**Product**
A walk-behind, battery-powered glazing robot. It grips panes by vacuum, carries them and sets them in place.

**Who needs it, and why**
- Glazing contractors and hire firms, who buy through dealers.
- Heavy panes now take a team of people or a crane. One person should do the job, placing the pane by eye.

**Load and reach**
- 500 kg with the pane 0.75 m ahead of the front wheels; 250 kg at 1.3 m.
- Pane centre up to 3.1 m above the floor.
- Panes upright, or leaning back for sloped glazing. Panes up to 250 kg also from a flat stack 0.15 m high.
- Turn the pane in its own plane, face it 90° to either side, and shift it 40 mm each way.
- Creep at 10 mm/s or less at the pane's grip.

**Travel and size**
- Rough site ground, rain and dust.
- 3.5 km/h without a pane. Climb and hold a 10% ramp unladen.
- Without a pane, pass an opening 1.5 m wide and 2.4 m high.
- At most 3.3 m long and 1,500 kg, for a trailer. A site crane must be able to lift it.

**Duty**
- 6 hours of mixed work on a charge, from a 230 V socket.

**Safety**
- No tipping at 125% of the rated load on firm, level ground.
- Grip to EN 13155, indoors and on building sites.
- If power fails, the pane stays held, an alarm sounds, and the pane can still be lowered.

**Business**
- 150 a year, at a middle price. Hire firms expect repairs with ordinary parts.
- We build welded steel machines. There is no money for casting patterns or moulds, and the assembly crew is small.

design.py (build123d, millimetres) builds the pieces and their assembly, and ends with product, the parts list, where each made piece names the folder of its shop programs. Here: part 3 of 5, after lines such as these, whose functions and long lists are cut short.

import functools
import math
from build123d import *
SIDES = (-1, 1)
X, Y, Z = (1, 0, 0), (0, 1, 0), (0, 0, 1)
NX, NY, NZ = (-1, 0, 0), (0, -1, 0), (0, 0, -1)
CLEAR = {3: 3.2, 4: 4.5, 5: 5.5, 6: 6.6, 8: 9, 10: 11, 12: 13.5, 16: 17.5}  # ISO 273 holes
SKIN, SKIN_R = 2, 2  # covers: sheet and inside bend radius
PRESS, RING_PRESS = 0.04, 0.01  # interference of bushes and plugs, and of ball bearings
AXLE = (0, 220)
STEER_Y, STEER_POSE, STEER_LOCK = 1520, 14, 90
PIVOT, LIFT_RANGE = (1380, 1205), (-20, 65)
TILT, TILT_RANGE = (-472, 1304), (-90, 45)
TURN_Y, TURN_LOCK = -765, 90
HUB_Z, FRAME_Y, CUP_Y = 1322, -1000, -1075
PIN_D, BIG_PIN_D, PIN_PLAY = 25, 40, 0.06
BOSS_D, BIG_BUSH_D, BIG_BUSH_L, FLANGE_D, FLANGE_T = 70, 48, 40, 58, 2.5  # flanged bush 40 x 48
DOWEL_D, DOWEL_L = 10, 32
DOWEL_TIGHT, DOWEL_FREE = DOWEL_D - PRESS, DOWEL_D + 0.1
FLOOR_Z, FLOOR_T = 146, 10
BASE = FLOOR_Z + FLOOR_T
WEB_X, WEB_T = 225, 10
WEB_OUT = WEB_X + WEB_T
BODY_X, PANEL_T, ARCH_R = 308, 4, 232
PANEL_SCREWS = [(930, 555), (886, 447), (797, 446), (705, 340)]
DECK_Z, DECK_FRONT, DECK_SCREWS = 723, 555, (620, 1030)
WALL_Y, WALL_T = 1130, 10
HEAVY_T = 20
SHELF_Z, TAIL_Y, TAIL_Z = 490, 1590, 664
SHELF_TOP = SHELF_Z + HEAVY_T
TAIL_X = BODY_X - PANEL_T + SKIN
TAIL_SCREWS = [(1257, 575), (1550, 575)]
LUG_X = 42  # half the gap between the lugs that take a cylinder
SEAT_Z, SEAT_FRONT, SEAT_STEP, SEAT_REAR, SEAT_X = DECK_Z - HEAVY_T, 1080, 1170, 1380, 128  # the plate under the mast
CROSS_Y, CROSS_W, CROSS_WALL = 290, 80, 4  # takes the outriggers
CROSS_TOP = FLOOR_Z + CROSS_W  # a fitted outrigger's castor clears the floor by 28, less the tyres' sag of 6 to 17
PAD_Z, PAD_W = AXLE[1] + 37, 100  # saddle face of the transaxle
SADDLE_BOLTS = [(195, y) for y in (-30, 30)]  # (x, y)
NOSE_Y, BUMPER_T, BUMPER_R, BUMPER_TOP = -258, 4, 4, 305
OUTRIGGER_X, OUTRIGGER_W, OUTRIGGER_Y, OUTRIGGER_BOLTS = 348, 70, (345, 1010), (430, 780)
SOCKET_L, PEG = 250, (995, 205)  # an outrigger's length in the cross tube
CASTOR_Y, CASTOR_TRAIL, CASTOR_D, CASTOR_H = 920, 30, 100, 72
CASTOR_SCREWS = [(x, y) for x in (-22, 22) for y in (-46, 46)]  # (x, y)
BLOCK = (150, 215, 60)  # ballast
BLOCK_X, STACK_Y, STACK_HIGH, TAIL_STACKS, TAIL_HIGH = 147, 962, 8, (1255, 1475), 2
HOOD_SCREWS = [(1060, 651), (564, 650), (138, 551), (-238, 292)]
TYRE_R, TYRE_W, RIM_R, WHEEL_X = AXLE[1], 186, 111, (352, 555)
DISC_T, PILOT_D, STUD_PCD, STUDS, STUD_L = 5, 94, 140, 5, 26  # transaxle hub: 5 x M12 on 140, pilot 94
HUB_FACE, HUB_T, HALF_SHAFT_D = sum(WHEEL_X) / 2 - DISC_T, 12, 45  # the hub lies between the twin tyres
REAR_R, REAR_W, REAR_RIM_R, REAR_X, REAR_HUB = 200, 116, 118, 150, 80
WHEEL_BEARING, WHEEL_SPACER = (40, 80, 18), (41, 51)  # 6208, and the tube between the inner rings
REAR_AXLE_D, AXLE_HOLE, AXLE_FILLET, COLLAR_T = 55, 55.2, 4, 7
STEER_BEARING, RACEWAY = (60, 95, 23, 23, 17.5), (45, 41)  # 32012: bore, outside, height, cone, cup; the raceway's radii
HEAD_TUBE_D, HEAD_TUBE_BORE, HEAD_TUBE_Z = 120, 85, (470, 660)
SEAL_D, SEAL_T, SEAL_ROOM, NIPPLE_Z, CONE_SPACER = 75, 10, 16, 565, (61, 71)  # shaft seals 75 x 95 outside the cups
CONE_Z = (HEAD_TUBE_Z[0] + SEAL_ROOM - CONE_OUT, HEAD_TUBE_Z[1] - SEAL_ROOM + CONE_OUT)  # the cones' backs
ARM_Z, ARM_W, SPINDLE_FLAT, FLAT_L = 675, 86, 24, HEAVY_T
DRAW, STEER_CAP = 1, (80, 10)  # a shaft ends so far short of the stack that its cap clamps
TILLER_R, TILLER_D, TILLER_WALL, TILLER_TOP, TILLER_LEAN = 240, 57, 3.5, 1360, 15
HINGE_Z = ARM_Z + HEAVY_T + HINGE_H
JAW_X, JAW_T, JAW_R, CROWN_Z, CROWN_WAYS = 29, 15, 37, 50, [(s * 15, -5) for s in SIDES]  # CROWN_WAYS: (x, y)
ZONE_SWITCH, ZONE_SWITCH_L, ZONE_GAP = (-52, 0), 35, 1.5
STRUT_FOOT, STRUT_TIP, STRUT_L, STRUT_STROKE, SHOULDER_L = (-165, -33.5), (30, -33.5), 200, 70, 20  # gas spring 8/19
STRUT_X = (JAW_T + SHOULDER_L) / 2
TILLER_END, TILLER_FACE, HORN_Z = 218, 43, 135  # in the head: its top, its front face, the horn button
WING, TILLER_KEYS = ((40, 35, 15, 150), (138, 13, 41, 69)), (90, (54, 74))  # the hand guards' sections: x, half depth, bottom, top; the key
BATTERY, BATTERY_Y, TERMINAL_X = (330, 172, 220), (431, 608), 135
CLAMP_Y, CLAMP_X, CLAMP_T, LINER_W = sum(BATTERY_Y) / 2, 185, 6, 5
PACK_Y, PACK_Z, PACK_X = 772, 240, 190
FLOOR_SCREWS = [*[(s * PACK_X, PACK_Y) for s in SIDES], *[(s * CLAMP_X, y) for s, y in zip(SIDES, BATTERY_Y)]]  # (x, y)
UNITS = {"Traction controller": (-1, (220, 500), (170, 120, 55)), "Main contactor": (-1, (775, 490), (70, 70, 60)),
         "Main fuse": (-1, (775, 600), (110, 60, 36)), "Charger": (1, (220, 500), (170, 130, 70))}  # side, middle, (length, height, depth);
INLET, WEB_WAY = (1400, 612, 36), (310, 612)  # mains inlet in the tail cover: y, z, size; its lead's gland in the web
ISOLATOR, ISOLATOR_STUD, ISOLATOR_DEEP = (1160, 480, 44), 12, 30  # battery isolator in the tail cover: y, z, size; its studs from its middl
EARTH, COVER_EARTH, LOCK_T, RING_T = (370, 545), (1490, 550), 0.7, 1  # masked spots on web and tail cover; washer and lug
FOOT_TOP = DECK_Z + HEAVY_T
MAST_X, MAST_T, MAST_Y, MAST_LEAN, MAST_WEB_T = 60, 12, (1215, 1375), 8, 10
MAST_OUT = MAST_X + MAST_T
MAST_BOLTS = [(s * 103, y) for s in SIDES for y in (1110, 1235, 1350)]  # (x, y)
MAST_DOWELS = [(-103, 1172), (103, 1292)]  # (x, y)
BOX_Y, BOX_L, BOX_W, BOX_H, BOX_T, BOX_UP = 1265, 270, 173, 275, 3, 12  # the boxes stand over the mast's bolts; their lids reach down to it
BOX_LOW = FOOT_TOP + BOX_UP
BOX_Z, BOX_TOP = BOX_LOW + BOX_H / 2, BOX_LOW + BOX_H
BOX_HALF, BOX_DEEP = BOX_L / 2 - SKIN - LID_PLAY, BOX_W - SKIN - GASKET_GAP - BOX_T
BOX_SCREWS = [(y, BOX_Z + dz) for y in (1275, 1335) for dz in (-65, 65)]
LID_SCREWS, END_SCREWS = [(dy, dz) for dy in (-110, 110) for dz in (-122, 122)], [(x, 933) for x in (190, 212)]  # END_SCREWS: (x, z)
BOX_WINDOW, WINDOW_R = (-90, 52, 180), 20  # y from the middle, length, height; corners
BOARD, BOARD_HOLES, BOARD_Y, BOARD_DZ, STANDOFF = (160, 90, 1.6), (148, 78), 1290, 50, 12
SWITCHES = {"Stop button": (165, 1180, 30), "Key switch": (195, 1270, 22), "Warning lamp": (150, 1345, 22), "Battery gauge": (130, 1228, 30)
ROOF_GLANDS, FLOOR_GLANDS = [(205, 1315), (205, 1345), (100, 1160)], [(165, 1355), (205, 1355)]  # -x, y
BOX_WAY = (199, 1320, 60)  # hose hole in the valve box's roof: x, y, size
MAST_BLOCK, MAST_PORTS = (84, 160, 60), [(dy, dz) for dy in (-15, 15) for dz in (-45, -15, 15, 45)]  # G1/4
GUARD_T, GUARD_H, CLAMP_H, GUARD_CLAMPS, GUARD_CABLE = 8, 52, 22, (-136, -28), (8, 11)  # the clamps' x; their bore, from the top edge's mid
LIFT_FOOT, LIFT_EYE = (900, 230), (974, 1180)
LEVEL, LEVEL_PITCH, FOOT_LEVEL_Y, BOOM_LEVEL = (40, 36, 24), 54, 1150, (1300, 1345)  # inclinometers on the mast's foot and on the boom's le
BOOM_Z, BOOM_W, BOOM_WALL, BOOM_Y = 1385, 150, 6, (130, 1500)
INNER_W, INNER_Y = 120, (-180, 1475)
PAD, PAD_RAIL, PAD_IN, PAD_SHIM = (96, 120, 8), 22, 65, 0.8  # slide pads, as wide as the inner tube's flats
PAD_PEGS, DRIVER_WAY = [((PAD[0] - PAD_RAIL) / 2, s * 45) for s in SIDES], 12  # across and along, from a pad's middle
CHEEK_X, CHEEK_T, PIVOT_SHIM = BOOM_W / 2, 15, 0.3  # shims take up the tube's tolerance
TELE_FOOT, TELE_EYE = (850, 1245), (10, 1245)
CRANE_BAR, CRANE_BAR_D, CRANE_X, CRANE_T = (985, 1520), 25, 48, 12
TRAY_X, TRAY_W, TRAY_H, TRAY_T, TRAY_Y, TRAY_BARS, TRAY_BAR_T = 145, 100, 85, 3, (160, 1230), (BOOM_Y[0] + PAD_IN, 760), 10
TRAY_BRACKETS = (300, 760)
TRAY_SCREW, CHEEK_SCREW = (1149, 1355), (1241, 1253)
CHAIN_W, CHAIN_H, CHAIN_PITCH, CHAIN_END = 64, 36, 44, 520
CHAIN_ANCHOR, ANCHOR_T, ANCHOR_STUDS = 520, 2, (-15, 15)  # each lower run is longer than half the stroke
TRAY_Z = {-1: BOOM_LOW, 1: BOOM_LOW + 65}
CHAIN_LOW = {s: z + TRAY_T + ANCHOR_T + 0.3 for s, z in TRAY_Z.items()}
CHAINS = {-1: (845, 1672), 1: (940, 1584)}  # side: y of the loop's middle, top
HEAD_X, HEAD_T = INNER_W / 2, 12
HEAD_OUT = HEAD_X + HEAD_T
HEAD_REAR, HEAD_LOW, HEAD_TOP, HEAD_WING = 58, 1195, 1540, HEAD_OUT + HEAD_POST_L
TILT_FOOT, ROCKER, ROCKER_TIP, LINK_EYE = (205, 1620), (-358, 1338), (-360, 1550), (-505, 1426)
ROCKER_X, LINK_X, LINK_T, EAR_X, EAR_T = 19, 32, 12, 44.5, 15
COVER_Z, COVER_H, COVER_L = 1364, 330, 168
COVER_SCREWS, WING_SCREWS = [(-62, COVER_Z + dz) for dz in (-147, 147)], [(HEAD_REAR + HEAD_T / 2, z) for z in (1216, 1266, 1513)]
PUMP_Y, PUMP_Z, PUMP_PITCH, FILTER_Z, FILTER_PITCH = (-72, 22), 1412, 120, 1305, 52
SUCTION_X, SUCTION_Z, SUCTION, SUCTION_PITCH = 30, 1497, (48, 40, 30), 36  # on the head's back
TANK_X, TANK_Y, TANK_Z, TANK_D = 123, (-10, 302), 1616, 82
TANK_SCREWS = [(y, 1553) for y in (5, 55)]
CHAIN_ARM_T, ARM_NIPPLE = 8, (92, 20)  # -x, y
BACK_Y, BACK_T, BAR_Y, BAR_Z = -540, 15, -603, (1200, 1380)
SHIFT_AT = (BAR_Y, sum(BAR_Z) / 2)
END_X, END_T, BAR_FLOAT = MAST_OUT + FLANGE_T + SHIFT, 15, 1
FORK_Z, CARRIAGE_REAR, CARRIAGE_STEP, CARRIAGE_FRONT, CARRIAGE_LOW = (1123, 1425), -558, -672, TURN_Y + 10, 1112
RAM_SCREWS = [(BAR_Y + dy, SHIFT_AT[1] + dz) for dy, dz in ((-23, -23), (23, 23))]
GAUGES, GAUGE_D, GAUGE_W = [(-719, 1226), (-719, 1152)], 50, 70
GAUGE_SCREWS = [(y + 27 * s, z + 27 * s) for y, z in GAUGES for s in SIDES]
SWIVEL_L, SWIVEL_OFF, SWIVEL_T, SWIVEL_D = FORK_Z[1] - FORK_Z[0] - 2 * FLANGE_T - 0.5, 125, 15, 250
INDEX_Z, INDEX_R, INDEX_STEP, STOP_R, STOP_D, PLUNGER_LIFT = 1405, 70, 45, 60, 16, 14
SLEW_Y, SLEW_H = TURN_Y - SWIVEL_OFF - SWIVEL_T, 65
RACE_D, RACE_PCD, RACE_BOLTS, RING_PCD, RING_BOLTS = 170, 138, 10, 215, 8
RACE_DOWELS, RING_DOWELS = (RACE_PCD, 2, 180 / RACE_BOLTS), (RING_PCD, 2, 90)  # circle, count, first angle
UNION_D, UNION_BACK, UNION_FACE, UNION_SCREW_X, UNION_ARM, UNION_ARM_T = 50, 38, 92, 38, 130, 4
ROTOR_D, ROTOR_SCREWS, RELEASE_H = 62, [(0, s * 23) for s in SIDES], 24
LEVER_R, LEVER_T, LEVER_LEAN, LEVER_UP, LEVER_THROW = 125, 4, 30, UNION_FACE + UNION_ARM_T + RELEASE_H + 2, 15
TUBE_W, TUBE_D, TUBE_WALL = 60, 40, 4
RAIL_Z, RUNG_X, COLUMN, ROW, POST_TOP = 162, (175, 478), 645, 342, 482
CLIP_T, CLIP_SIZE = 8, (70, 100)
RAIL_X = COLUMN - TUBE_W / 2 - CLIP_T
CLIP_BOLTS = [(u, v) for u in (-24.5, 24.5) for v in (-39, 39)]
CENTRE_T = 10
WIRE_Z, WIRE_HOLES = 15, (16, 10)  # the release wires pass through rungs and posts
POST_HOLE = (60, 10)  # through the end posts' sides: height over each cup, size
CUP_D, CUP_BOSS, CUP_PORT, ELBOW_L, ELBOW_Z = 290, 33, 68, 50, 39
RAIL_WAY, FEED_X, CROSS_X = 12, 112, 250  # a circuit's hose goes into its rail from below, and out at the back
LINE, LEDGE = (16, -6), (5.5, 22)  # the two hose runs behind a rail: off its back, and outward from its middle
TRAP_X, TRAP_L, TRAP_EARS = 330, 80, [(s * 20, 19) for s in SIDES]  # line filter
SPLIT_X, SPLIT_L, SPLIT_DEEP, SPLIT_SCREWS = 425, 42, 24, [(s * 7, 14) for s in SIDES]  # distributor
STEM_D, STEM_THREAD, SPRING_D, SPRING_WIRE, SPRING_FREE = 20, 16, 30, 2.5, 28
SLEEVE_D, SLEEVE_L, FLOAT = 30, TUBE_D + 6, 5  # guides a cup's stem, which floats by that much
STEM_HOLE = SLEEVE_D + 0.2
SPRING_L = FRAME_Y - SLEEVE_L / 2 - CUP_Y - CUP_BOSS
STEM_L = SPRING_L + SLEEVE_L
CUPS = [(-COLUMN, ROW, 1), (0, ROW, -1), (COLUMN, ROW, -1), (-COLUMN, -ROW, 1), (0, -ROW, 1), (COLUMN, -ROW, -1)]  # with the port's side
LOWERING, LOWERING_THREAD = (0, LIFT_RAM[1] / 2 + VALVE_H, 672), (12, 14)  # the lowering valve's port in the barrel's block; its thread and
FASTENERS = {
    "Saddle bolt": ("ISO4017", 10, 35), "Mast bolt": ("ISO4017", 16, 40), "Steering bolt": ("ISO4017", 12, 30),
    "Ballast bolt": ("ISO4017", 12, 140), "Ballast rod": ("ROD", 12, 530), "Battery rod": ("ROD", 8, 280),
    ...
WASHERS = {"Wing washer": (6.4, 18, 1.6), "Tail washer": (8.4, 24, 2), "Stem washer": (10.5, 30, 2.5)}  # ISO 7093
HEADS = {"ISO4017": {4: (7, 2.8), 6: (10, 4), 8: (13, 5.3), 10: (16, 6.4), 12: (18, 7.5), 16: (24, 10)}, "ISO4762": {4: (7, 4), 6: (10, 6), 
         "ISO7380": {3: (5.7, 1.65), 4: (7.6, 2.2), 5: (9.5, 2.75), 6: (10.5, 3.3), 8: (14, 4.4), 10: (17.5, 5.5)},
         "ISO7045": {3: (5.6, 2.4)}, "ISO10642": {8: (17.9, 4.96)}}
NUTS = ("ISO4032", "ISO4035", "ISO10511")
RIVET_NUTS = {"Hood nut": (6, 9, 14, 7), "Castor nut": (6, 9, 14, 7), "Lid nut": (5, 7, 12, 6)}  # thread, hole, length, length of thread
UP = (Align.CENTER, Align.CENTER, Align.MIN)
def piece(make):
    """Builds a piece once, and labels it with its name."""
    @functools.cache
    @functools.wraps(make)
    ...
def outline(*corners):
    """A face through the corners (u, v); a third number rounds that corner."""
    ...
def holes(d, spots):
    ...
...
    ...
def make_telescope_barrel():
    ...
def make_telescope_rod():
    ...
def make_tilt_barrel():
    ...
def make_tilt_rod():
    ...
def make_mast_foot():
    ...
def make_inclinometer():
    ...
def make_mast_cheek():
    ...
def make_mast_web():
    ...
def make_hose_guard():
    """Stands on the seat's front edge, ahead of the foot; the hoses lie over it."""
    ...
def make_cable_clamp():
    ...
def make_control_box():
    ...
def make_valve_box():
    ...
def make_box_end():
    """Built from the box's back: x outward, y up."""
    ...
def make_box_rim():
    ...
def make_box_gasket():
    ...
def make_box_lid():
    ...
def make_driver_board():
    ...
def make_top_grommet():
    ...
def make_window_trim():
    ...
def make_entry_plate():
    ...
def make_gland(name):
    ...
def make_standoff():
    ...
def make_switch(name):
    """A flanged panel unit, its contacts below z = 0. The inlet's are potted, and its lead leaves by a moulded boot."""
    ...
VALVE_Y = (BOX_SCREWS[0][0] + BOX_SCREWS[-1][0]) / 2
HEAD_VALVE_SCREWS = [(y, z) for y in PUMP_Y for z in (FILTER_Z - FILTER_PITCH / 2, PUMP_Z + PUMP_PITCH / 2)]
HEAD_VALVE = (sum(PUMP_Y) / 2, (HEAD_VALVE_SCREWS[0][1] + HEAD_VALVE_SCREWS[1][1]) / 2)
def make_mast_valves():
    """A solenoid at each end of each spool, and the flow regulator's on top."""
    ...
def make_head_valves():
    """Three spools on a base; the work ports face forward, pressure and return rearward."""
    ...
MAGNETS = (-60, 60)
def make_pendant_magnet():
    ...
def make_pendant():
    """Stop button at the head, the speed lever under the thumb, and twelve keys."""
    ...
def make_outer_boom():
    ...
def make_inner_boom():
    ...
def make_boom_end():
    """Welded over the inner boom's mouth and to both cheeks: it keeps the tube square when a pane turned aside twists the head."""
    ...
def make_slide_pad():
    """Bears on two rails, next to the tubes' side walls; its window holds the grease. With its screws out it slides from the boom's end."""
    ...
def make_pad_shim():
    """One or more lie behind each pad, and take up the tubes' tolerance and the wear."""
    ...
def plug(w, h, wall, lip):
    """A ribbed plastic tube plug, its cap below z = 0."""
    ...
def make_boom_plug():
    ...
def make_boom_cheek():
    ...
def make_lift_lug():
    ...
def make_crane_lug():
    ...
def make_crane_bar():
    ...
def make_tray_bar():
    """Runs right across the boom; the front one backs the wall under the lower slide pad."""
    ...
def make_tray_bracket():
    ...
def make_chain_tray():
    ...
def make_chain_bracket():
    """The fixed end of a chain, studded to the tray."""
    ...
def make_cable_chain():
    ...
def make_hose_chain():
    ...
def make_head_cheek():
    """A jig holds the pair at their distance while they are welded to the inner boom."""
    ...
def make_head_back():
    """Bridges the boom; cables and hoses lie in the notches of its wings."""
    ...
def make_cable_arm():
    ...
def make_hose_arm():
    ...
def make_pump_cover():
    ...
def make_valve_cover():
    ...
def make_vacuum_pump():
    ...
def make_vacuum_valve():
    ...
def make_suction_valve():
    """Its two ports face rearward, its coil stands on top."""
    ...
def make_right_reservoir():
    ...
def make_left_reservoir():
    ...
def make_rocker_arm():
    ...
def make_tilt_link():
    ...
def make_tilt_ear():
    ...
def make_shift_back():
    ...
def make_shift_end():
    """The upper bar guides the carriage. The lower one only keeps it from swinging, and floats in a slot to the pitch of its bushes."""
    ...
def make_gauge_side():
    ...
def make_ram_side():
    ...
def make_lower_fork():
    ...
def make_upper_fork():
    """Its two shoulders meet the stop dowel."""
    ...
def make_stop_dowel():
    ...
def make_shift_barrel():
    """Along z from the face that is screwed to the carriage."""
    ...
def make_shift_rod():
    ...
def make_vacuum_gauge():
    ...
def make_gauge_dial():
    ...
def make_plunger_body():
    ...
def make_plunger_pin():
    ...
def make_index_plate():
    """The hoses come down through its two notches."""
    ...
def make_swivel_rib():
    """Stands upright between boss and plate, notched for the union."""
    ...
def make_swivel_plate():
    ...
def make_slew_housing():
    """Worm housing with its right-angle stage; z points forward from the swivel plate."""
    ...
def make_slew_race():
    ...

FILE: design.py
@piece
def make_slew_ring():
    with BuildPart() as p:
        spun((RACE_D / 2 + 0.05, 42.3), (122, 42.3), (122, SLEW_H), (RACE_D / 2 + 0.05, SLEW_H))
        for x, y in ring(RING_PCD, RING_BOLTS, 180 / RING_BOLTS):
            drill(10, (x, y, SLEW_H), NZ, 19)
        for x, y in ring(*RING_DOWELS):
            drill(DOWEL_FREE, (x, y, SLEW_H), NZ, 20)
    return p.part


@piece
def make_union_stator():
    with BuildPart() as p:
        spun((0, -UNION_BACK), (UNION_D / 2, -UNION_BACK), (UNION_D / 2, 0), (47, 0), (47, 6), (28, 6), (28, 50), (15, 50), (15, 80), (0, 80))
        for s in SIDES:
            drill(CLEAR[6], (0, s * UNION_SCREW_X, 0), Z, 6)
    return p.part


def sector(r, start, end):
    a, m, b = (Vector(r, 0).rotate(Axis.Z, angle) for angle in (start, (start + end) / 2, end))
    return Face(Wire([Edge.make_line((0, 0), a), Edge.make_three_point_arc(a, m, b), Edge.make_line(b, (0, 0))]))


@piece
def make_union_rotor():
    with BuildPart() as p:
        spun((15.05, 50.3), (ROTOR_D / 2, 50.3), (ROTOR_D / 2, UNION_FACE, 1), (0, UNION_FACE), (0, 80.3), (15.05, 80.3))
        for x, y in ROTOR_SCREWS:
            drill(4, (x, y, UNION_FACE), NZ, 12)
    return p.part


@piece
def make_union_arm():
    """Its slot rides on a dowel in the centre plate, so that it turns the rotor without pushing it aside."""
    with BuildPart() as p:
        with BuildSketch():
            Circle(ROTOR_D / 2)
            add(arm_outline((0, 0), 12, (-UNION_ARM - 3, 0), 11))
            with Locations((-UNION_ARM, 0)):
                SlotCenterToCenter(5, DOWEL_D + 0.6, mode=Mode.SUBTRACT)
            holes(CLEAR[4], ROTOR_SCREWS)
        extrude(amount=UNION_ARM_T)
    return p.part


@piece
def make_release_switch():
    r = ROTOR_D / 2
    with BuildPart() as p:
        spun((0, 0), (r, 0), (r, RELEASE_H, 5), (7.05, RELEASE_H), (7.05, 3), (0, 3))
        extrude(Pos(0, 0, 8) * sector(16, 0, 40 + LEVER_THROW), 8.4, dir=Z, mode=Mode.SUBTRACT)
        with Locations(*[(x, y, RELEASE_H) for x, y in ROTOR_SCREWS]):
            CounterBoreHole(CLEAR[4] / 2, 4, 6)
    return p.part


@piece
def make_switch_spindle():
    seat = RELEASE_H + 2
    with BuildPart() as p:
        rod(14, (0, 0, 3.2), Z, seat - 3.2)
        extrude(Pos(0, 0, 8.2) * sector(15.8, 0, 40), 8, dir=Z)
        with Locations(Rot(0, 0, LEVER_LEAN) * Pos(0, 0, seat)):
            Box(9, 9, LEVER_T - 0.2, align=UP)
        drill(6, (0, 0, seat + LEVER_T), NZ, 14)
    return p.part


@piece
def make_release_lever():
    with BuildPart() as p:
        with BuildSketch():
            for s in SIDES:
                add(arm_outline((0, 0), 20, (0, s * LEVER_R), 11))
            Rectangle(9.2, 9.2, mode=Mode.SUBTRACT)
            holes(4, [(0, s * LEVER_R) for s in SIDES])
        extrude(amount=LEVER_T)
    return p.part


# ================================================================ frame and cups
def frame_tube(start, end):
    """Along z; its wide faces look along y."""
    extrude(Pos(0, 0, start) * box_section(TUBE_W, TUBE_D, TUBE_WALL), end - start, dir=Z)


def stem_hole(z):
    drill(STEM_HOLE, (0, -TUBE_D / 2, z), Y, TUBE_D)


@piece
def make_rail():
    """Carries one circuit's filter and distributor on its back; +x faces away from the hub, -y is the back."""
    with BuildPart() as p:
        frame_tube(-RAIL_X, RAIL_X)
        drill(RAIL_WAY, (-TUBE_W / 2, 0, FEED_X), X, TUBE_WALL)
        drill(RAIL_WAY, (LINE[1], -TUBE_D / 2, CROSS_X), Y, TUBE_WALL)
        for middle, spots in ((TRAP_X, TRAP_EARS), (SPLIT_X, SPLIT_SCREWS)):
            for along, out in spots:
                drill(4, (LINE[1] + out, -TUBE_D / 2, middle + along), Y, TUBE_WALL)
    return p.part


@piece
def make_rung():
    with BuildPart() as p:
        frame_tube(TUBE_W / 2 - RAIL_Z, RAIL_Z - TUBE_W / 2)
        drill(WIRE_HOLES[0], (-TUBE_W / 2, 0, WIRE_Z), X, TUBE_W)
    return p.part


@piece
def make_middle_post():
    with BuildPart() as p:
        frame_tube(RAIL_Z + TUBE_W / 2 - ROW, POST_TOP - ROW)
        stem_hole(0)
    return p.part


@piece
def make_end_post():
    with BuildPart() as p:
        frame_tube(-POST_TOP, POST_TOP)
        for s in SIDES:
            stem_hole(s * ROW)
            drill(POST_HOLE[1], (-TUBE_W / 2, 0, s * ROW + POST_HOLE[0]), X, TUBE_W)
        drill(WIRE_HOLES[1], (-TUBE_W / 2, 0, WIRE_Z), X, TUBE_W)
    return p.part


def clip(hole):
    with BuildPart() as p:
        with BuildSketch():
            RectangleRounded(*CLIP_SIZE, 4)
            holes(hole, CLIP_BOLTS)
        extrude(amount=CLIP_T)
    return p.part


@piece
def make_rail_end():
    return clip(8)


@piece
def make_post_clip():
    return clip(CLEAR[8])


@piece
def make_centre_plate():
    with BuildPart() as p:
        with BuildSketch():
            RectangleRounded(2 * RUNG_X[0] + 30, 2 * RAIL_Z + 30, 15)
            holes(RACE_D + 1, [(0, 0)])
            holes(CLEAR[10], ring(RING_PCD, RING_BOLTS, 180 / RING_BOLTS))
            holes(DOWEL_TIGHT, [*ring(*RING_DOWELS), (-UNION_ARM, 0)])
        extrude(amount=CENTRE_T)
    return p.part


@piece
def make_post_plug():
    return plug(TUBE_W, TUBE_D, TUBE_WALL, 3)


@piece
def make_wire_stop():
    """Anchors a release wire in an end post; the wire is pulled aside between the rungs."""
    with BuildPart() as p:
        rod(WIRE_HOLES[1] + 2 * PRESS, (0, 0, 0), NZ, 8)
        spun((0, 0), (7, 0), (7, 2, 1), (0, 2))
    return p.part


@piece
def make_rail_grommet():
    """Pushed in from outside; its tapered lip catches behind the wall."""
    r = RAIL_WAY / 2
    with BuildPart() as p:
        spun((r - 2, -2), (r - 0.5, -2), (r + 0.5, 0), (r, 0), (r, TUBE_WALL), (r + 2, TUBE_WALL), (r + 2, TUBE_WALL + 2, 1), (r - 2, TUBE_WALL + 2))
    return p.part


@piece
def make_line_filter():
    """A clear bowl on a clip, with a push-in port at each end; +y points away from the hub."""
    with BuildPart() as p:
        block(-28, 28, -8, TRAP_EARS[0][1] + 5, 0, 3, 3)
        rod(28, (-30, 0, LINE[0]), X, 60)
        rod(12, (-TRAP_L / 2, 0, LINE[0]), X, TRAP_L)
        drill(6, (-TRAP_L / 2, 0, LINE[0]), X, TRAP_L)
        for spot in TRAP_EARS:
            drill(CLEAR[4], (*spot, 0), Z, 3)
    return p.part


@piece
def make_distributor():
    """Two bores with a push-in port at each end, and a bore that joins them; +y points away from the hub."""
    runs = [Vector(0, out - LINE[1], off) for off, out in (LINE, LEDGE)]
    with BuildPart() as p:
        block(6 - SPLIT_L / 2, SPLIT_L / 2 - 6, -8, runs[1].Y + 8, 0, SPLIT_DEEP, 2)
        for run in runs:
            rod(10, run - (SPLIT_L / 2, 0, 0), X, SPLIT_L)
            drill(6, run - (SPLIT_L / 2, 0, 0), X, SPLIT_L)
        drill(5, runs[0], runs[1] - runs[0], (runs[1] - runs[0]).length)
        for spot in SPLIT_SCREWS:
            drill(CLEAR[4], (*spot, 0), Z, SPLIT_DEEP)
    return p.part

@piece
def make_cup():
    """Lip and ribbed bed; the glass lies on z = 0."""
    r = CUP_D / 2
    with BuildPart() as p:
        spun((0, 8), (r - 26, 8), (r - 22, 5), (r - 5, 0), (r, 0, 1), (r, 4, 2), (r - 16, 16), (r - 16, 24, 3), (r - 20, 24), (r - 20, 15), (16, 15), (16, 10), (0, 10))
        for groove in (28, 55, 95):
            spun((groove - 3, 8), (groove + 3, 8), (groove, 8.6), mode=Mode.SUBTRACT)
        for k in range(8):
            extrude(Rot(0, 0, 45 * k + 22.5) * (Plane.YZ.offset(28) * outline((-2, 8), (2, 8), (0, 8.4))), 67, dir=Vector(X).rotate(Axis.Z, 45 * k + 22.5), mode=Mode.SUBTRACT)
        drill(24, (CUP_PORT, 0, 0), Z, 15)
    return p.part


@piece
def make_cup_disc():
    """Backing disc with the stem's boss and an elbow with its shut-off cock."""
    r = CUP_D / 2 - 20
    with BuildPart() as p:
        spun((0, 10), (16, 10), (16, 15), (r, 15), (r, 23), (45, 25), (26, 27), (26, CUP_BOSS), (0, CUP_BOSS))
        rod(20, (CUP_PORT, 0, 20), Z, 28)
        rod(15, (CUP_PORT, 0, ELBOW_Z), X, ELBOW_L)
        rod(18, (CUP_PORT + 26, 0, 30), Z, 22)
        drill(6, (CUP_PORT, 0, 15), Z, 26)
        drill(6, (CUP_PORT, 0, ELBOW_Z), X, ELBOW_L)
        drill(STEM_THREAD, (0, 0, CUP_BOSS), NZ, STEM_END + 1)
    return p.part


STEM_END, STEM_RELIEF = 20, (13, 4)  # the thread's length; relief's diameter and width


@piece
def make_cup_stem():
    """Built from the shoulder that seats on the cup. A low screw holds it, so that it passes the head when the frame is turned aside."""
    r, t, (neck, wide) = STEM_D / 2, STEM_THREAD / 2, STEM_RELIEF
    with BuildPart() as p:
        spun((0, -STEM_END), (t - 1.5, -STEM_END), (t, 1.5 - STEM_END), (t, -wide), (neck / 2, -wide), (neck / 2, 0), (r, 0), (r, STEM_L - 1), (r - 1, STEM_L), (0, STEM_L))
        drill(10, (0, 0, STEM_L), NZ, 28)
    return p.part


@piece
def make_stem_sleeve():
    """Welded through a post; its spigot centres the spring and stops the cup."""
    r, b, s, tip = SLEEVE_D / 2, STEM_D / 2 + 0.05, SPRING_D / 2 - SPRING_WIRE - 0.5, FLOAT - SPRING_L
    with BuildPart() as p:
        spun((b, tip + 0.5), (b + 0.5, tip), (s - 0.5, tip), (s, tip + 0.5), (s, 0), (r, 0), (r, SLEEVE_L - 0.5), (r - 0.5, SLEEVE_L), (b + 0.5, SLEEVE_L), (b, SLEEVE_L - 0.5))
    return p.part


@piece
def make_cup_spring():
    with BuildPart() as p:
        sleeve(SPRING_D - 2 * SPRING_WIRE, SPRING_D, SPRING_L)
    return p.part


@piece
def make_washer(name):
    with BuildPart() as p:
        sleeve(*WASHERS[name])
    return p.part


@piece
def make_rivet_nut(name):
    """Flush with the sheet's outside, on z = 0."""
    d, hole, length, threaded = RIVET_NUTS[name]
    with BuildPart() as p:  # without its knurl and the fold behind the sheet
        spun((d / 2 + 0.2, 0), (hole / 2, 0), (hole / 2, -length), (d / 2, -length), (d / 2, threaded - length), (d / 2 + 0.2, threaded - length))
    return p.part


@piece
def make_fastener(name):
    """A screw bears on z = 0 with its shank down; a nut stands on z = 0."""
    standard, d, length = FASTENERS[name]
    wide, high = (HEADS["ISO4017"][d][0], length) if standard in NUTS else HEADS.get(standard, {d: (0, 0)})[d]
    with BuildPart() as p:
        if standard in (*NUTS, "ISO4017"):
            with BuildSketch():
                RegularPolygon(wide / 2, 6, major_radius=False)
            extrude(amount=high)
        elif standard == "ISO4762":
            spun((0, 0), (wide / 2, 0), (wide / 2, high - 0.5), (wide / 2 - 0.5, high), (0, high))
        elif standard == "ISO10642":
            spun((0, 0), (wide / 2, 0), (d / 2, -high), (0, -high))
        elif high:
            spun((0, 0), (wide / 2, 0), (wide / 2, high * 0.2), (wide * 0.38, high * 0.75), (wide * 0.22, high), (0, high))
        if standard in NUTS:
            drill(d, (0, 0, 0), Z, high)
        else:
            rod(d, (0, 0, 0), NZ, length)
    return p.part


# ================================================================ places
def side(x, datum=(0, 0)):
    """A plate drawn in the side view, from x toward +x."""
    return axis((x, *datum), X)


def both(x, t, datum=(0, 0)):
    return [side(-x - t, datum), side(x, datum)]


def across(y, datum):
    """A plate drawn in the front view, from y toward the front."""
    return axis((datum[0], y, datum[1]), NY)


def outward(x, spots, sides=SIDES):
    """Places at +-x whose z points away from the middle."""
    return [axis((s * x, *spot), (s, 0, 0)) for s in sides for spot in spots]


def inward(x, spots, sides=SIDES):
    return [axis((s * x, *spot), (-s, 0, 0)) for s in sides for spot in spots]


def ram_places(foot, eye, turn=0):
    """Barrel and rod of a cylinder between two pins."""
    way = (0, eye[0] - foot[0], eye[1] - foot[1])
    return [axis((0, *spot), way) * Rot(0, 0, turn) for spot in (foot, eye)]


STEER = Pos(0, STEER_Y, 0) * Rot(0, 0, STEER_POSE)
TILLER, HINGE = (STEER * Pos(0, TILLER_R, z) for z in (TILLER_TOP, HINGE_Z))
STRUT_AT = [HINGE * Pos(STRUT_X, 0, 0) * at for at in ram_places(STRUT_FOOT, STRUT_TIP)]
WING_SLOPE = (WING[0][1] - WING[1][1]) / (WING[1][0] - WING[0][0])
KEYS = [TILLER * TILLER_HEAD * Pos(s * TILLER_KEYS[0], WING_SLOPE * (TILLER_KEYS[0] - WING[0][0]) - WING[0][1], z) * Rot(0, 0, s * math.degrees(math.atan(WING_SLOPE))) * Rot(90, 0, 0)
        for s in SIDES for z in TILLER_KEYS[1]]
SLEW, FRAME, HALVES = across(SLEW_Y, (0, HUB_Z)), Pos(0, FRAME_Y, HUB_Z), (Rot(0, 0, 0), Rot(0, 180, 0))
LEVER = SLEW * Rot(0, 0, LEVER_LEAN) * Pos(0, 0, LEVER_UP)
RELEASE = SLEW * Pos(0, 0, UNION_FACE + UNION_ARM_T)
LIFT_AT, TELE_AT, TILT_AT = ram_places(LIFT_FOOT, LIFT_EYE, 180), ram_places(TELE_FOOT, TELE_EYE, 180), ram_places(TILT_FOOT, ROCKER_TIP)
WHEELS = [at * Pos(0, 0, x) * Rot(turn, 0, 0) for at in outward(0, [AXLE]) for x, turn in zip(WHEEL_X, (0, 180))]
HUBS = outward(HUB_FACE, [AXLE])
REAR_WHEELS = [STEER * at for at in outward(REAR_X, [(0, REAR_R)])]
WHEEL_BEARINGS = [at * Pos(0, 0, z) for at in REAR_WHEELS for z in (-REAR_HUB / 2, REAR_HUB / 2 - WHEEL_BEARING[2])]
STEER_BEARINGS = [axis((0, STEER_Y, z), way) for z, way in zip(CONE_Z, (Z, NZ))]
CASTORS = [Pos(s * OUTRIGGER_X, CASTOR_Y, BASE + OUTRIGGER_W) for s in SIDES]
BLOCKS = [Pos(s * BLOCK_X, y, z + k * BLOCK[2]) for ys, z, high in (([STACK_Y], BASE, STACK_HIGH), (TAIL_STACKS, SHELF_TOP, TAIL_HIGH))
          for k in range(high) for y in ys for s in SIDES]
CUP_PLACES = [axis((x, CUP_Y, HUB_Z + z), Y) * Rot(0, 0, 90 - 90 * port) for x, z, port in CUPS]
CLIPS = [FRAME * at for at in outward(RAIL_X, [(0, RAIL_Z), (0, -RAIL_Z)])]
RAIL_WAYS = [FRAME * half * at for half in HALVES for at in (axis((FEED_X, 0, RAIL_Z - TUBE_W / 2 + TUBE_WALL), NZ), axis((CROSS_X, TUBE_D / 2 - TUBE_WALL, RAIL_Z + LINE[1]), Y))]
TRAPS, SPLITS = ([FRAME * half * axis((x, TUBE_D / 2, RAIL_Z + LINE[1]), Y) * Rot(0, 0, 180) for half in HALVES] for x in (TRAP_X, SPLIT_X))
LEVELS = [Pos(0, FOOT_LEVEL_Y, FOOT_TOP), side(CHEEK_X + CHEEK_T, BOOM_LEVEL)]
CHAIN_AT = {s: side(s * TRAY_X, (y, (top + CHAIN_LOW[s]) / 2)) for s, (y, top) in CHAINS.items()}
EARTHS = [axis((WEB_X, *EARTH), NX), axis((TAIL_X - SKIN, *COVER_EARTH), NX)]
BOXES = [at * Rot(0, 0, turn) for at, turn in zip(outward(MAST_OUT, [(BOX_Y, BOX_Z)]), (180, 0))]
BOX_ENDS = [Location(Plane(origin=(s * MAST_OUT, BOX_Y + t * (BOX_HALF - BOX_T / 2) + s * BOX_T / 2, BOX_Z), x_dir=(s, 0, 0), z_dir=(0, -s, 0))) for s in SIDES for t in SIDES]
PENDANT = axis((-125, BOX_Y + BOX_L / 2, BOX_Z + 24), Y)
COVERS = [at * Rot(0, 0, 180) for at in inward(HEAD_WING + SKIN, [(HEAD_REAR - 0.5, COVER_Z)])]
SUCTIONS = [axis((s * SUCTION_X, HEAD_REAR + HEAD_T, SUCTION_Z), Y) for s in SIDES]
ANCHORS = [Pos(s * TRAY_X, CHAIN_ANCHOR, TRAY_Z[s] + TRAY_T) for s in SIDES]
GUARD = [Pos(x, SEAT_FRONT + GUARD_T / 2, DECK_Z + GUARD_H) for x in GUARD_CLAMPS]
FRONT_PADS, REAR_PADS = ([Pos(0, y, BOOM_Z) * Rot(0, 90 * k, 0) * Pos(0, 0, wall) for k in range(4)]
                         for y, wall in ((BOOM_Y[0] + PAD_IN, BOOM_W / 2 - BOOM_WALL), (INNER_Y[1] - PAD_IN, INNER_W / 2)))  # on the walls that hold them
PINS = {"Lug pin-1": ("chassis", side(0, LIFT_FOOT)), "Lug pin-2": ("boom", side(0, LIFT_EYE)), "Lug pin-3": ("boom", side(0, TELE_FOOT)),
        "Ear pin-1": ("tilt bracket", side(0, LINK_EYE)), "Head pin-1": ("head", side(0, TELE_EYE)), "Head pin-2": ("head", side(0, TILT_FOOT)),
        "Head pin-3": ("head", side(0, ROCKER)), "Head pin-4": ("head", side(0, TILT)), "Link pin-1": ("link", side(0, ROCKER_TIP)),
        "Pivot pin-1": ("boom", side(0, PIVOT)), "Guide bar-1": ("tilt bracket", side(0, (BAR_Y, BAR_Z[0]))),
        "Guide bar-2": ("tilt bracket", side(0, (BAR_Y, BAR_Z[1]))), "Turn pin-1": ("carriage", Pos(0, TURN_Y, sum(FORK_Z) / 2)),
        "Link pin-2": ("tiller", HINGE * side(0))}


def pins(name):
    return [at for copy, (_, at) in PINS.items() if copy.startswith(name)]


def pin_ends(d):
    return [at * Rot(turn, 0, 0) * Pos(0, 0, PIN_SIZES[copy[:-2]][1] / 2) for copy, (_, at) in PINS.items() if PIN_SIZES[copy[:-2]][0] == d for turn in (180, 0)]


CAPS = pin_ends(PIN_D)
BIG_CAPS = pin_ends(BIG_PIN_D) + [at * Pos(0, 0, REAR_HUB / 2) for at in REAR_WHEELS]


def lid_places(face, end):
    """Each box's lid screws: four at x = face, and two in each end, so far from its middle."""
    return [at for s in SIDES for at in (*outward(face, [(BOX_Y + dy, BOX_Z + dz) for dy, dz in LID_SCREWS], [s]),
                                         *[axis((s * x, BOX_Y + t * end, z), (0, t, 0)) for t in SIDES for x, z in END_SCREWS])]


def screws(name, places):
    return [at * make_fastener(name) for at in places]


if __name__ == "__main__":
    assembly = Compound(children=[
        # chassis
        Pos(0, 0, FLOOR_Z) * make_floor(),  # Floor-1
        *[at * make_web() for at in both(WEB_X, WEB_T)],  # Web
        side(0, (CROSS_Y, CROSS_TOP - CROSS_W / 2)) * make_cross_tube(),  # Cross tube-1
        across(WALL_Y + WALL_T, (0, BASE)) * make_rear_wall(),  # Rear wall-1
        Pos(0, STEER_Y, SHELF_Z) * make_tail_shelf(),  # Tail shelf-1
        *[at * make_spine() for at in both(LUG_X, HEAVY_T, LIFT_FOOT)],  # Spine
        Pos(0, BOX_Y, SEAT_Z) * make_mast_seat(),  # Mast seat-1
        *[Rot(0, 0, turn) * Pos(SADDLE_BOLTS[0][0], 0, PAD_Z) * make_axle_pad() for turn in (180, 0)],  # Axle pad
        Pos(0, STEER_Y, HEAD_TUBE_Z[0]) * make_head_tube(),  # Head tube-1
        axis((0, STEER_Y + HEAD_TUBE_D / 2, NIPPLE_Z), Y) * make_nipple("Grease nipple"),  # Grease nipple-1
        Pos(0, NOSE_Y, FLOOR_Z) * make_bumper(),  # Bumper-1
        *[at * make_cover_post() for at in outward(WEB_OUT, PANEL_SCREWS + TAIL_SCREWS)],  # Cover post
        *[at * make_side_panel() for at in both(BODY_X - PANEL_T, PANEL_T)],  # Side panel
        *[at * make_washer("Tail washer") for at in outward(TAIL_X, TAIL_SCREWS)],  # Tail washer
        *screws("Panel screw", outward(BODY_X, PANEL_SCREWS) + outward(TAIL_X + WASHERS["Tail washer"][2], TAIL_SCREWS)),  # Panel screw
        Pos(0, 0, 0) * make_hood_top(),  # Hood top-1
        Pos(0, 0, 0) * make_right_hood_chamfer(),  # Right hood chamfer-1
        Pos(0, 0, 0) * make_left_hood_chamfer(),  # Left hood chamfer-1
        *[at * make_hood_skirt() for at in both(BODY_X, SKIN)],  # Hood skirt
        *[at * make_rivet_nut("Hood nut") for at in outward(BODY_X, HOOD_SCREWS)],  # Hood nut
        *screws("Hood screw", outward(BODY_X + SKIN, HOOD_SCREWS)),  # Hood screw
        Pos(0, DECK_FRONT, DECK_Z) * make_deck(),  # Deck-1
        *screws("Deck screw", [Pos(s * (WEB_X + WEB_T / 2), y, DECK_Z + SKIN) for s in SIDES for y in DECK_SCREWS]),  # Deck screw
        Pos(0, TAIL_Y + 6, TAIL_Z + SKIN) * make_tail_cover(),  # Tail cover-1
        side(TAIL_X, INLET[:2]) * make_switch("Mains inlet"),  # Mains inlet-1
        side(TAIL_X, ISOLATOR[:2]) * make_battery_isolator(),  # Battery isolator-1
        *screws("Inlet screw", outward(TAIL_X + 3, INLET_SCREWS, [1])),  # Inlet screw
        *screws("Inlet nut", inward(TAIL_X - SKIN, INLET_SCREWS, [1])),  # Inlet nut
        *[at * make_earth_lock_washer() for at in EARTHS],  # Earth lock washer
        *[at * Pos(0, 0, LOCK_T) * make_earth_lug() for at in EARTHS],  # Earth lug
        *screws("Earth stud", [EARTHS[0] * Pos(0, 0, LOCK_T + RING_T), side(TAIL_X, COVER_EARTH)]),  # Earth stud
        *screws("Earth nut", [EARTHS[1] * Pos(0, 0, LOCK_T + RING_T)]),  # Earth nut
        side(WEB_OUT, WEB_WAY) * make_gland("Web gland"),  # Web gland-1
        *[at * make_ballast_block() for at in BLOCKS],  # Ballast block
        *screws("Ballast rod", [Pos(s * BLOCK_X, STACK_Y, FLOOR_Z - 20 + FASTENERS["Ballast rod"][2]) for s in SIDES]),  # Ballast rod
        *screws("Ballast nut", [axis((s * BLOCK_X, STACK_Y, z), way) for z, way in ((BASE + STACK_HIGH * BLOCK[2], Z), (FLOOR_Z, NZ)) for s in SIDES]),  # Ballast nut
        *screws("Ballast bolt", [Pos(s * BLOCK_X, y, SHELF_TOP + TAIL_HIGH * BLOCK[2]) for s in SIDES for y in TAIL_STACKS]),  # Ballast bolt
        *[axis((s * OUTRIGGER_X, OUTRIGGER_Y[0], BASE + OUTRIGGER_W / 2), Y) * make_outrigger() for s in SIDES],  # Outrigger
        *screws("Outrigger bolt", [Pos(s * OUTRIGGER_X, y, BASE + CROSS_WALL) for s in SIDES for y in OUTRIGGER_BOLTS]),  # Outrigger bolt
        *screws("Peg screw", outward(OUTRIGGER_X + OUTRIGGER_W / 2, [PEG])),  # Peg screw
        *[at * make_castor_plate() for at in CASTORS],  # Castor plate
        *[at * make_castor_fork() for at in CASTORS],  # Castor fork
        *[at * axis((0, CASTOR_TRAIL, CASTOR_H), X) * make_castor_wheel() for at in CASTORS],  # Castor wheel
        *screws("Castor screw", [at * Pos(x, y, 4) for at in CASTORS for x, y in CASTOR_SCREWS]),  # Castor screw
        *[at * Pos(x, y, 0) * make_rivet_nut("Castor nut") for at in CASTORS for x, y in CASTOR_SCREWS],  # Castor nut
        # front axle
        Pos(0, *AXLE) * make_transaxle(),  # Transaxle-1
        Pos(0, *AXLE) * side(-25, MOTOR_AT) * make_drive_motor(),  # Drive motor-1
        Pos(0, *AXLE) * side(125, MOTOR_AT) * make_parking_brake(),  # Parking brake-1
        *screws("Saddle bolt", [Pos(s * x, y, PAD_Z + HEAVY_T) for s in SIDES for x, y in SADDLE_BOLTS]),  # Saddle bolt
        *[at * make_axle_hub() for at in HUBS],  # Axle hub
        *[at * make_front_rim() for at in WHEELS],  # Front rim
        *[at * make_front_tyre() for at in WHEELS],  # Front tyre
        *screws("Wheel nut", [at * Pos(x, y, 2 * DISC_T) for at in HUBS for x, y in ring(STUD_PCD, STUDS)]),  # Wheel nut
        # steering
        *[at * make_steering_cup() for at in STEER_BEARINGS],  # Steering cup
        *[at * make_steering_cone() for at in STEER_BEARINGS],  # Steering cone
        Pos(0, STEER_Y, CONE_Z[0] + STEER_BEARING[3]) * make_cone_spacer(),  # Cone spacer-1
        *[axis((0, STEER_Y, z), way) * make_steering_seal() for z, way in zip(HEAD_TUBE_Z, (Z, NZ))],  # Steering seal
        STEER * Pos(0, 0, REAR_R) * make_steering_spindle(),  # Steering spindle-1
        STEER * side(0, (0, REAR_R)) * make_rear_axle(),  # Rear axle-1
        *[at * Pos(0, 0, -REAR_HUB / 2 - COLLAR_T) * make_axle_collar() for at in REAR_WHEELS],  # Axle collar
        *[at * make_rear_rim() for at in REAR_WHEELS],  # Rear rim
        *[at * make_rear_tyre() for at in REAR_WHEELS],  # Rear tyre
        *[at * make_wheel_bearing_inner() for at in WHEEL_BEARINGS],  # Wheel bearing inner
        *[at * make_wheel_bearing_outer() for at in WHEEL_BEARINGS],  # Wheel bearing outer
        *[at * Pos(0, 0, WHEEL_BEARING[2]) * make_wheel_spacer() for at in WHEEL_BEARINGS[::2]],  # Wheel spacer
        *[at * Rot(180, 0, 0) * make_dust_cap() for at in STEER_BEARINGS],  # Dust cap
        STEER * Pos(0, 0, ARM_Z) * make_tiller_arm(),  # Tiller arm-1
        Pos(0, STEER_Y, ARM_Z + HEAVY_T) * make_steering_cap(),  # Steering cap-1
        *screws("Steering bolt", [Pos(0, STEER_Y, ARM_Z + HEAVY_T + STEER_CAP[1])]),  # Steering bolt
        # tiller
        HINGE * side(-JAW_T / 2) * make_tiller_lug(),  # Tiller lug-1
        HINGE * side(1 - JAW_X) * make_tiller_hub(),  # Tiller hub-1
        HINGE * axis((ZONE_GAP - JAW_X, *ZONE_SWITCH), NX) * make_tiller_switch(),  # Tiller switch-1
        *screws("Switch nut", [HINGE * axis((-JAW_T / 2, *ZONE_SWITCH), NX)]),  # Switch nut
        STRUT_AT[0] * make_gas_spring(),  # Gas spring-1
        STRUT_AT[1] * make_gas_spring_rod(),  # Gas spring rod-1
        HINGE * side(JAW_T / 2, STRUT_FOOT) * make_shoulder_screw(),  # Shoulder screw-1
        *[HINGE * at * make_tiller_jaw() for at in both(JAW_X, JAW_T)],  # Tiller jaw
        HINGE * Pos(0, 0, CROWN_Z) * make_tiller_crown(),  # Tiller crown-1
        HINGE * Pos(0, 0, CROWN_Z + JAW_T) * make_tiller_post(),  # Tiller post-1
        TILLER * make_tiller_head(),  # Tiller head-1
        *[TILLER * TILLER_HEAD * at * make_thumb_wheel() for at in outward(53, [(0, 191)])],  # Thumb wheel
        TILLER * TILLER_HEAD * Pos(0, 0, TILLER_END) * make_belly_button(),  # Belly button-1
        TILLER * TILLER_HEAD * across(-TILLER_FACE, (0, HORN_Z)) * make_horn_button(),  # Horn button-1
        *[at * make_tiller_key() for at in KEYS],  # Tiller key
        *screws("Tiller screw", [TILLER * axis((0, TILLER_D / 2, -25), Y)]),  # Tiller screw
        # supply
        Pos(0, CLAMP_Y, BASE) * make_battery_frame(),  # Battery frame-1
        Pos(0, CLAMP_Y, BASE) * make_battery_liner(),  # Battery liner-1
        *[Pos(0, y, BASE) * make_battery() for y in BATTERY_Y],  # Battery
        Pos(0, CLAMP_Y, BASE + BATTERY[2]) * make_battery_clamp(),  # Battery clamp-1
        *screws("Battery rod", [Pos(s * CLAMP_X, CLAMP_Y, FLOOR_Z - 12 + FASTENERS["Battery rod"][2]) for s in SIDES]),  # Battery rod
        *screws("Battery nut", [axis((s * CLAMP_X, CLAMP_Y, z), way) for z, way in ((BASE + BATTERY[2] + CLAMP_T, Z), (FLOOR_Z, NZ)) for s in SIDES]),  # Battery nut
        Pos(0, PACK_Y, BASE) * make_power_pack(),  # Power pack-1
        *screws("Floor screw", [Pos(x, y, BASE + CLAMP_T) for x, y in FLOOR_SCREWS]),  # Floor screw
        inward(WEB_X, [UNITS["Traction controller"][1]])[0] * make_unit("Traction controller"),  # Traction controller-1
        inward(WEB_X, [UNITS["Main contactor"][1]])[0] * make_unit("Main contactor"),  # Main contactor-1
        inward(WEB_X, [UNITS["Main fuse"][1]])[0] * make_unit("Main fuse"),  # Main fuse-1
        inward(WEB_X, [UNITS["Charger"][1]])[1] * make_unit("Charger"),  # Charger-1
        *screws("Unit screw", [at for name, (s, _, _) in UNITS.items() for at in inward(WEB_X - 4, unit_screws(name), [s])]),  # Unit screw
        # mast
        Pos(0, BOX_Y, DECK_Z) * make_mast_foot(),  # Mast foot-1
        *[at * make_mast_cheek() for at in both(MAST_X, MAST_T, PIVOT)],  # Mast cheek
        *[Pos(0, y, FOOT_TOP) * Rot(90 - MAST_LEAN, 0, 0) * make_mast_web() for y in (MAST_Y[0] + 8 + MAST_WEB_T, MAST_Y[1] - 8)],  # Mast web
        across(SEAT_FRONT + GUARD_T, (0, DECK_Z)) * make_hose_guard(),  # Hose guard-1
        *[at * make_cable_clamp() for at in GUARD],  # Cable clamp
        *screws("Clamp screw", [at * Pos(0, 0, CLAMP_H) for at in GUARD]),  # Clamp screw
        *[side(-MAST_OUT, spot) * make_boss() for spot in (PIVOT, *[(BAR_Y, z) for z in BAR_Z])],  # Boss
        *[at * make_flanged_bush() for spot in (PIVOT, *[(BAR_Y, z) for z in BAR_Z]) for at in inward(MAST_OUT, [spot])],  # Flanged bush
        *screws("Mast bolt", [Pos(x, y, FOOT_TOP) for x, y in MAST_BOLTS]),  # Mast bolt
        *[Pos(x, y, DECK_Z - DOWEL_L / 2) * make_dowel() for x, y in MAST_DOWELS],  # Dowel
        BOXES[0] * make_control_box(),  # Control box-1
        BOXES[1] * make_valve_box(),  # Valve box-1
        *[at * make_box_end() for at in BOX_ENDS],  # Box end
        *[at * Pos(0, 0, BOX_DEEP) * make_box_rim() for at in BOXES],  # Box rim
        *[at * Pos(0, 0, BOX_DEEP + BOX_T) * make_box_gasket() for at in BOXES],  # Box gasket
        *screws("Box screw", outward(MAST_OUT + BOX_T, BOX_SCREWS, [-1])),  # Box screw
        *[at * make_standoff() for at in outward(MAST_OUT, BOARD_SCREWS, [-1])],  # Standoff
        *[at * make_driver_board() for at in outward(MAST_OUT + STANDOFF, [(BOARD_Y, BOX_Z + k * BOARD_DZ) for k in SIDES], [-1])],  # Driver board
        *screws("Board screw", outward(MAST_OUT + STANDOFF + BOARD[2], BOARD_SCREWS, [-1])),  # Board screw
        Pos(-SWITCHES["Stop button"][0], SWITCHES["Stop button"][1], BOX_TOP) * make_switch("Stop button"),  # Stop button-1
        Pos(-SWITCHES["Key switch"][0], SWITCHES["Key switch"][1], BOX_TOP) * make_switch("Key switch"),  # Key switch-1
        Pos(-SWITCHES["Warning lamp"][0], SWITCHES["Warning lamp"][1], BOX_TOP) * make_switch("Warning lamp"),  # Warning lamp-1
        Pos(-SWITCHES["Battery gauge"][0], SWITCHES["Battery gauge"][1], BOX_TOP) * make_switch("Battery gauge"),  # Battery gauge-1
        *screws("Switch screw", [Pos(-x, y, BOX_TOP + 3) for name in SWITCHES for x, y in switch_screws(name)]),  # Switch screw
        side(MAST_OUT + BOX_T, (VALVE_Y, BOX_Z)) * make_mast_valves(),  # Mast valves-1
        *screws("Valve screw", outward(MAST_OUT + BOX_T + MAST_BLOCK[2], BOX_SCREWS, [1])),  # Valve screw
        *[at * Pos(0, 0, BOX_W) * Rot(0, 180, 0) * make_box_lid() for at in BOXES],  # Box lid
        *[at * make_rivet_nut("Lid nut") for at in lid_places(MAST_OUT + BOX_DEEP + BOX_T, BOX_HALF)],  # Lid nut
        *screws("Lid screw", lid_places(MAST_OUT + BOX_W, BOX_L / 2)),  # Lid screw

        BOXES[0] * Pos(-BOX_WINDOW[0], 0, 0) * make_entry_plate(),  # Entry plate-1
        BOXES[1] * Pos(BOX_WINDOW[0], 0, 0) * make_window_trim(),  # Window trim-1
        Pos(*BOX_WAY[:2], BOX_TOP - BOX_T) * make_top_grommet(),  # Top grommet-1
        *[axis((-x, y, z), way) * make_gland("Box gland") for spots, z, way in ((ROOF_GLANDS, BOX_TOP, Z), (FLOOR_GLANDS, BOX_LOW, NZ)) for x, y in spots],  # Box gland
        PENDANT * make_pendant(),  # Pendant-1
        *[PENDANT * Pos(0, y, 0) * make_pendant_magnet() for y in MAGNETS],  # Pendant magnet
        # boom
        LIFT_AT[0] * make_lift_barrel(),  # Lift barrel-1
        LIFT_AT[0] * axis(LOWERING, Y) * make_lowering_knob(),  # Lowering knob-1
        LIFT_AT[1] * make_lift_rod(),  # Lift rod-1
        LIFT_AT[1] * make_lift_eye(),  # Lift eye-1
        axis((0, BOOM_Y[0], BOOM_Z), Y) * make_outer_boom(),  # Outer boom-1
        axis((0, INNER_Y[0], BOOM_Z), Y) * make_inner_boom(),  # Inner boom-1
        across(INNER_Y[0], (0, BOOM_Z)) * make_boom_end(),  # Boom end-1
        *[at * Pos(0, 0, -PAD_SHIM - PAD[2]) * make_slide_pad() for at in FRONT_PADS],  # Slide pad
        *[at * Pos(0, 0, PAD_SHIM) * make_slide_pad() for at in REAR_PADS],  # Slide pad
        *[at * Pos(0, 0, z) * make_pad_shim() for places, z in ((FRONT_PADS, -PAD_SHIM), (REAR_PADS, 0)) for at in places],  # Pad shim
        *screws("Pad screw", [at * axis((u, v, s * BOOM_WALL), (0, 0, s)) for places, s in ((FRONT_PADS, 1), (REAR_PADS, -1)) for at in places for u, v in PAD_PEGS]),  # Pad screw
        axis((0, BOOM_Y[1], BOOM_Z), NY) * make_boom_plug(),  # Boom plug-1
        *[at * make_boom_cheek() for at in both(CHEEK_X, CHEEK_T, PIVOT)],  # Boom cheek
        *screws("Cheek screw", outward(CHEEK_X + CHEEK_T, [CHEEK_SCREW])),  # Cheek screw
        *[at * make_inclinometer() for at in LEVELS],  # Inclinometer
        *screws("Level screw", [at * Pos(s * LEVEL_PITCH / 2, 0, 4) for at in LEVELS for s in SIDES]),  # Level screw
        *[at * make_pivot_shim() for at in inward(CHEEK_X, [PIVOT])],  # Pivot shim
        *[at * make_lift_lug() for at in both(LUG_X, HEAVY_T, LIFT_EYE)],  # Lift lug
        *[at * make_crane_lug() for at in both(CRANE_X, CRANE_T, CRANE_BAR)],  # Crane lug
        side(0, CRANE_BAR) * make_crane_bar(),  # Crane bar-1
        *[Pos(-TRAY_X, y, TRAY_Z[-1] - TRAY_BAR_T) * Rot(0, 0, 180) * make_tray_bar() for y in TRAY_BARS],  # Tray bar
        *[Pos(TRAY_X, y, TRAY_Z[1] - TRAY_BAR_T) * make_tray_bracket() for y in TRAY_BRACKETS],  # Tray bracket
        *[Pos(s * TRAY_X, TRAY_Y[0], TRAY_Z[s]) * make_chain_tray() for s in SIDES],  # Chain tray
        *screws("Tray screw", outward(TRAY_X + TRAY_W / 2, [TRAY_SCREW], [-1])),  # Tray screw
        *[at * make_chain_bracket() for at in ANCHORS],  # Chain bracket
        *screws("Chain nut", [at * axis((0, dy, -TRAY_T), NZ) for at in ANCHORS for dy in ANCHOR_STUDS]),  # Chain nut
        TELE_AT[0] * make_telescope_barrel(),  # Telescope barrel-1
        TELE_AT[1] * make_telescope_rod(),  # Telescope rod-1
        CHAIN_AT[-1] * make_cable_chain(),  # Cable chain-1
        CHAIN_AT[1] * make_hose_chain(),  # Hose chain-1
        *screws("Chain screw", [Pos(s * TRAY_X + t * 20, CHAIN_END - 15, CHAINS[s][1] + up) for s, up in ((-1, CHAIN_ARM_T), (1, 12 - CHAIN_H)) for t in SIDES]),  # Chain screw
        # head
        *[at * make_head_cheek() for at in both(HEAD_X, HEAD_T, TILT)],  # Head cheek
        across(HEAD_REAR + HEAD_T, (0, BOOM_Z)) * make_head_back(),  # Head back-1
        Pos(-TRAY_X, CHAIN_END, CHAINS[-1][1] + CHAIN_ARM_T) * Rot(0, 180, 0) * make_cable_arm(),  # Cable arm-1
        Pos(TRAY_X, CHAIN_END, HEAD_TOP) * make_hose_arm(),  # Hose arm-1
        Pos(-ARM_NIPPLE[0], ARM_NIPPLE[1], CHAINS[-1][1] + CHAIN_ARM_T) * make_nipple("Test point"),  # Test point-1
        *[at * make_vacuum_pump() for at in outward(HEAD_OUT, [(y, PUMP_Z) for y in PUMP_Y], [-1])],  # Vacuum pump
        *[at * make_vacuum_valve() for at in outward(HEAD_OUT, [(y, FILTER_Z) for y in PUMP_Y], [-1])],  # Vacuum valve
        *screws("Pump screw", outward(HEAD_OUT + 4, PUMP_SCREWS, [-1])),  # Pump screw
        *[at * make_suction_valve() for at in SUCTIONS],  # Suction valve
        *screws("Suction screw", [at * Pos(s * SUCTION_PITCH / 2, 0, SUCTION[2]) for at in SUCTIONS for s in SIDES]),  # Suction screw
        side(HEAD_OUT, HEAD_VALVE) * make_head_valves(),  # Head valves-1
        *screws("Head valve screw", outward(HEAD_OUT + 5, HEAD_VALVE_SCREWS, [1])),  # Head valve screw
        *[at * make_head_post() for at in outward(HEAD_OUT, COVER_SCREWS)],  # Head post
        COVERS[0] * make_pump_cover(),  # Pump cover-1
        COVERS[1] * make_valve_cover(),  # Valve cover-1
        *screws("Cover screw", outward(HEAD_WING + SKIN, COVER_SCREWS)),  # Cover screw
        *[at * make_washer("Wing washer") for at in outward(HEAD_WING + SKIN, WING_SCREWS)],  # Wing washer
        *screws("Wing screw", outward(HEAD_WING + SKIN + WASHERS["Wing washer"][2], WING_SCREWS)),  # Wing screw
        Pos(-TANK_X, TANK_Y[0], TANK_Z) * make_right_reservoir(),  # Right reservoir-1
        Pos(TANK_X, TANK_Y[0], TANK_Z) * make_left_reservoir(),  # Left reservoir-1
        *screws("Tank screw", outward(HEAD_OUT + 4, TANK_SCREWS)),  # Tank screw
        TILT_AT[0] * make_tilt_barrel(),  # Tilt barrel-1
        TILT_AT[1] * make_tilt_rod(),  # Tilt rod-1
        *[at * make_rocker_arm() for at in both(ROCKER_X, LINK_T, ROCKER)],  # Rocker arm
        *[at * make_short_bush() for at in both(ROCKER_X, LINK_T, ROCKER_TIP)],  # Short bush
        *[at * make_tilt_link() for at in both(LINK_X, LINK_T, LINK_EYE)],  # Tilt link
        side(-LINK_X - LINK_T, LINK_EYE) * make_link_hub(),  # Link hub-1
        *[side(-EAR_X - EAR_T, spot) * make_head_hub() for spot in (ROCKER, TILT)],  # Head hub
        *[at * make_bush() for x, spot in ((EAR_X + EAR_T, ROCKER), (LINK_X + LINK_T, LINK_EYE), (EAR_X + EAR_T, TILT)) for at in inward(x, [spot])],  # Bush
        # wrist
        *[at * make_tilt_ear() for at in both(EAR_X, EAR_T, TILT)],  # Tilt ear
        across(BACK_Y, (0, SHIFT_AT[1])) * make_shift_back(),  # Shift back-1
        *[at * make_shift_end() for at in both(END_X, END_T, SHIFT_AT)],  # Shift end
        side(-MAST_OUT, SHIFT_AT) * make_gauge_side(),  # Gauge side-1
        side(MAST_X, SHIFT_AT) * make_ram_side(),  # Ram side-1
        Pos(0, TURN_Y, FORK_Z[0] - HEAVY_T) * make_lower_fork(),  # Lower fork-1
        Pos(0, TURN_Y, FORK_Z[1]) * make_upper_fork(),  # Upper fork-1
        Pos(0, TURN_Y - STOP_R, INDEX_Z) * make_stop_dowel(),  # Stop dowel-1
        side(MAST_X, SHIFT_AT) * make_shift_barrel(),  # Shift barrel-1
        side(MAST_X, SHIFT_AT) * make_shift_rod(),  # Shift rod-1
        *screws("Ram screw", outward(MAST_OUT, RAM_SCREWS, [1])),  # Ram screw
        *screws("Rod screw", outward(END_X + END_T, [SHIFT_AT], [1])),  # Rod screw
        *[at * make_vacuum_gauge() for at in outward(MAST_OUT, GAUGES, [-1])],  # Vacuum gauge
        *[at * make_gauge_dial() for at in outward(MAST_OUT, GAUGES, [-1])],  # Gauge dial
        *screws("Gauge screw", outward(MAST_OUT + 4, GAUGE_SCREWS, [-1])),  # Gauge screw
        Pos(0, TURN_Y + INDEX_R, FORK_Z[1] + HEAVY_T) * make_plunger_body(),  # Plunger body-1
        Pos(0, TURN_Y + INDEX_R, FORK_Z[1] + HEAVY_T) * make_plunger_pin(),  # Plunger pin-1
        Pos(0, TURN_Y, FORK_Z[0] + FLANGE_T) * make_swivel_boss(),  # Swivel boss-1
        *[axis((0, TURN_Y, FORK_Z[0] + FLANGE_T + z), way) * make_flanged_bush() for z, way in ((0, Z), (SWIVEL_L, NZ))],  # Flanged bush
        Pos(0, TURN_Y, INDEX_Z) * make_index_plate(),  # Index plate-1
        side(-SWIVEL_T / 2, (TURN_Y, HUB_Z)) * make_swivel_rib(),  # Swivel rib-1
        SLEW * Pos(0, 0, -SWIVEL_T) * make_swivel_plate(),  # Swivel plate-1
        SLEW * make_slew_housing(),  # Slew housing-1
        SLEW * make_slew_race(),  # Slew race-1
        SLEW * make_slew_ring(),  # Slew ring-1
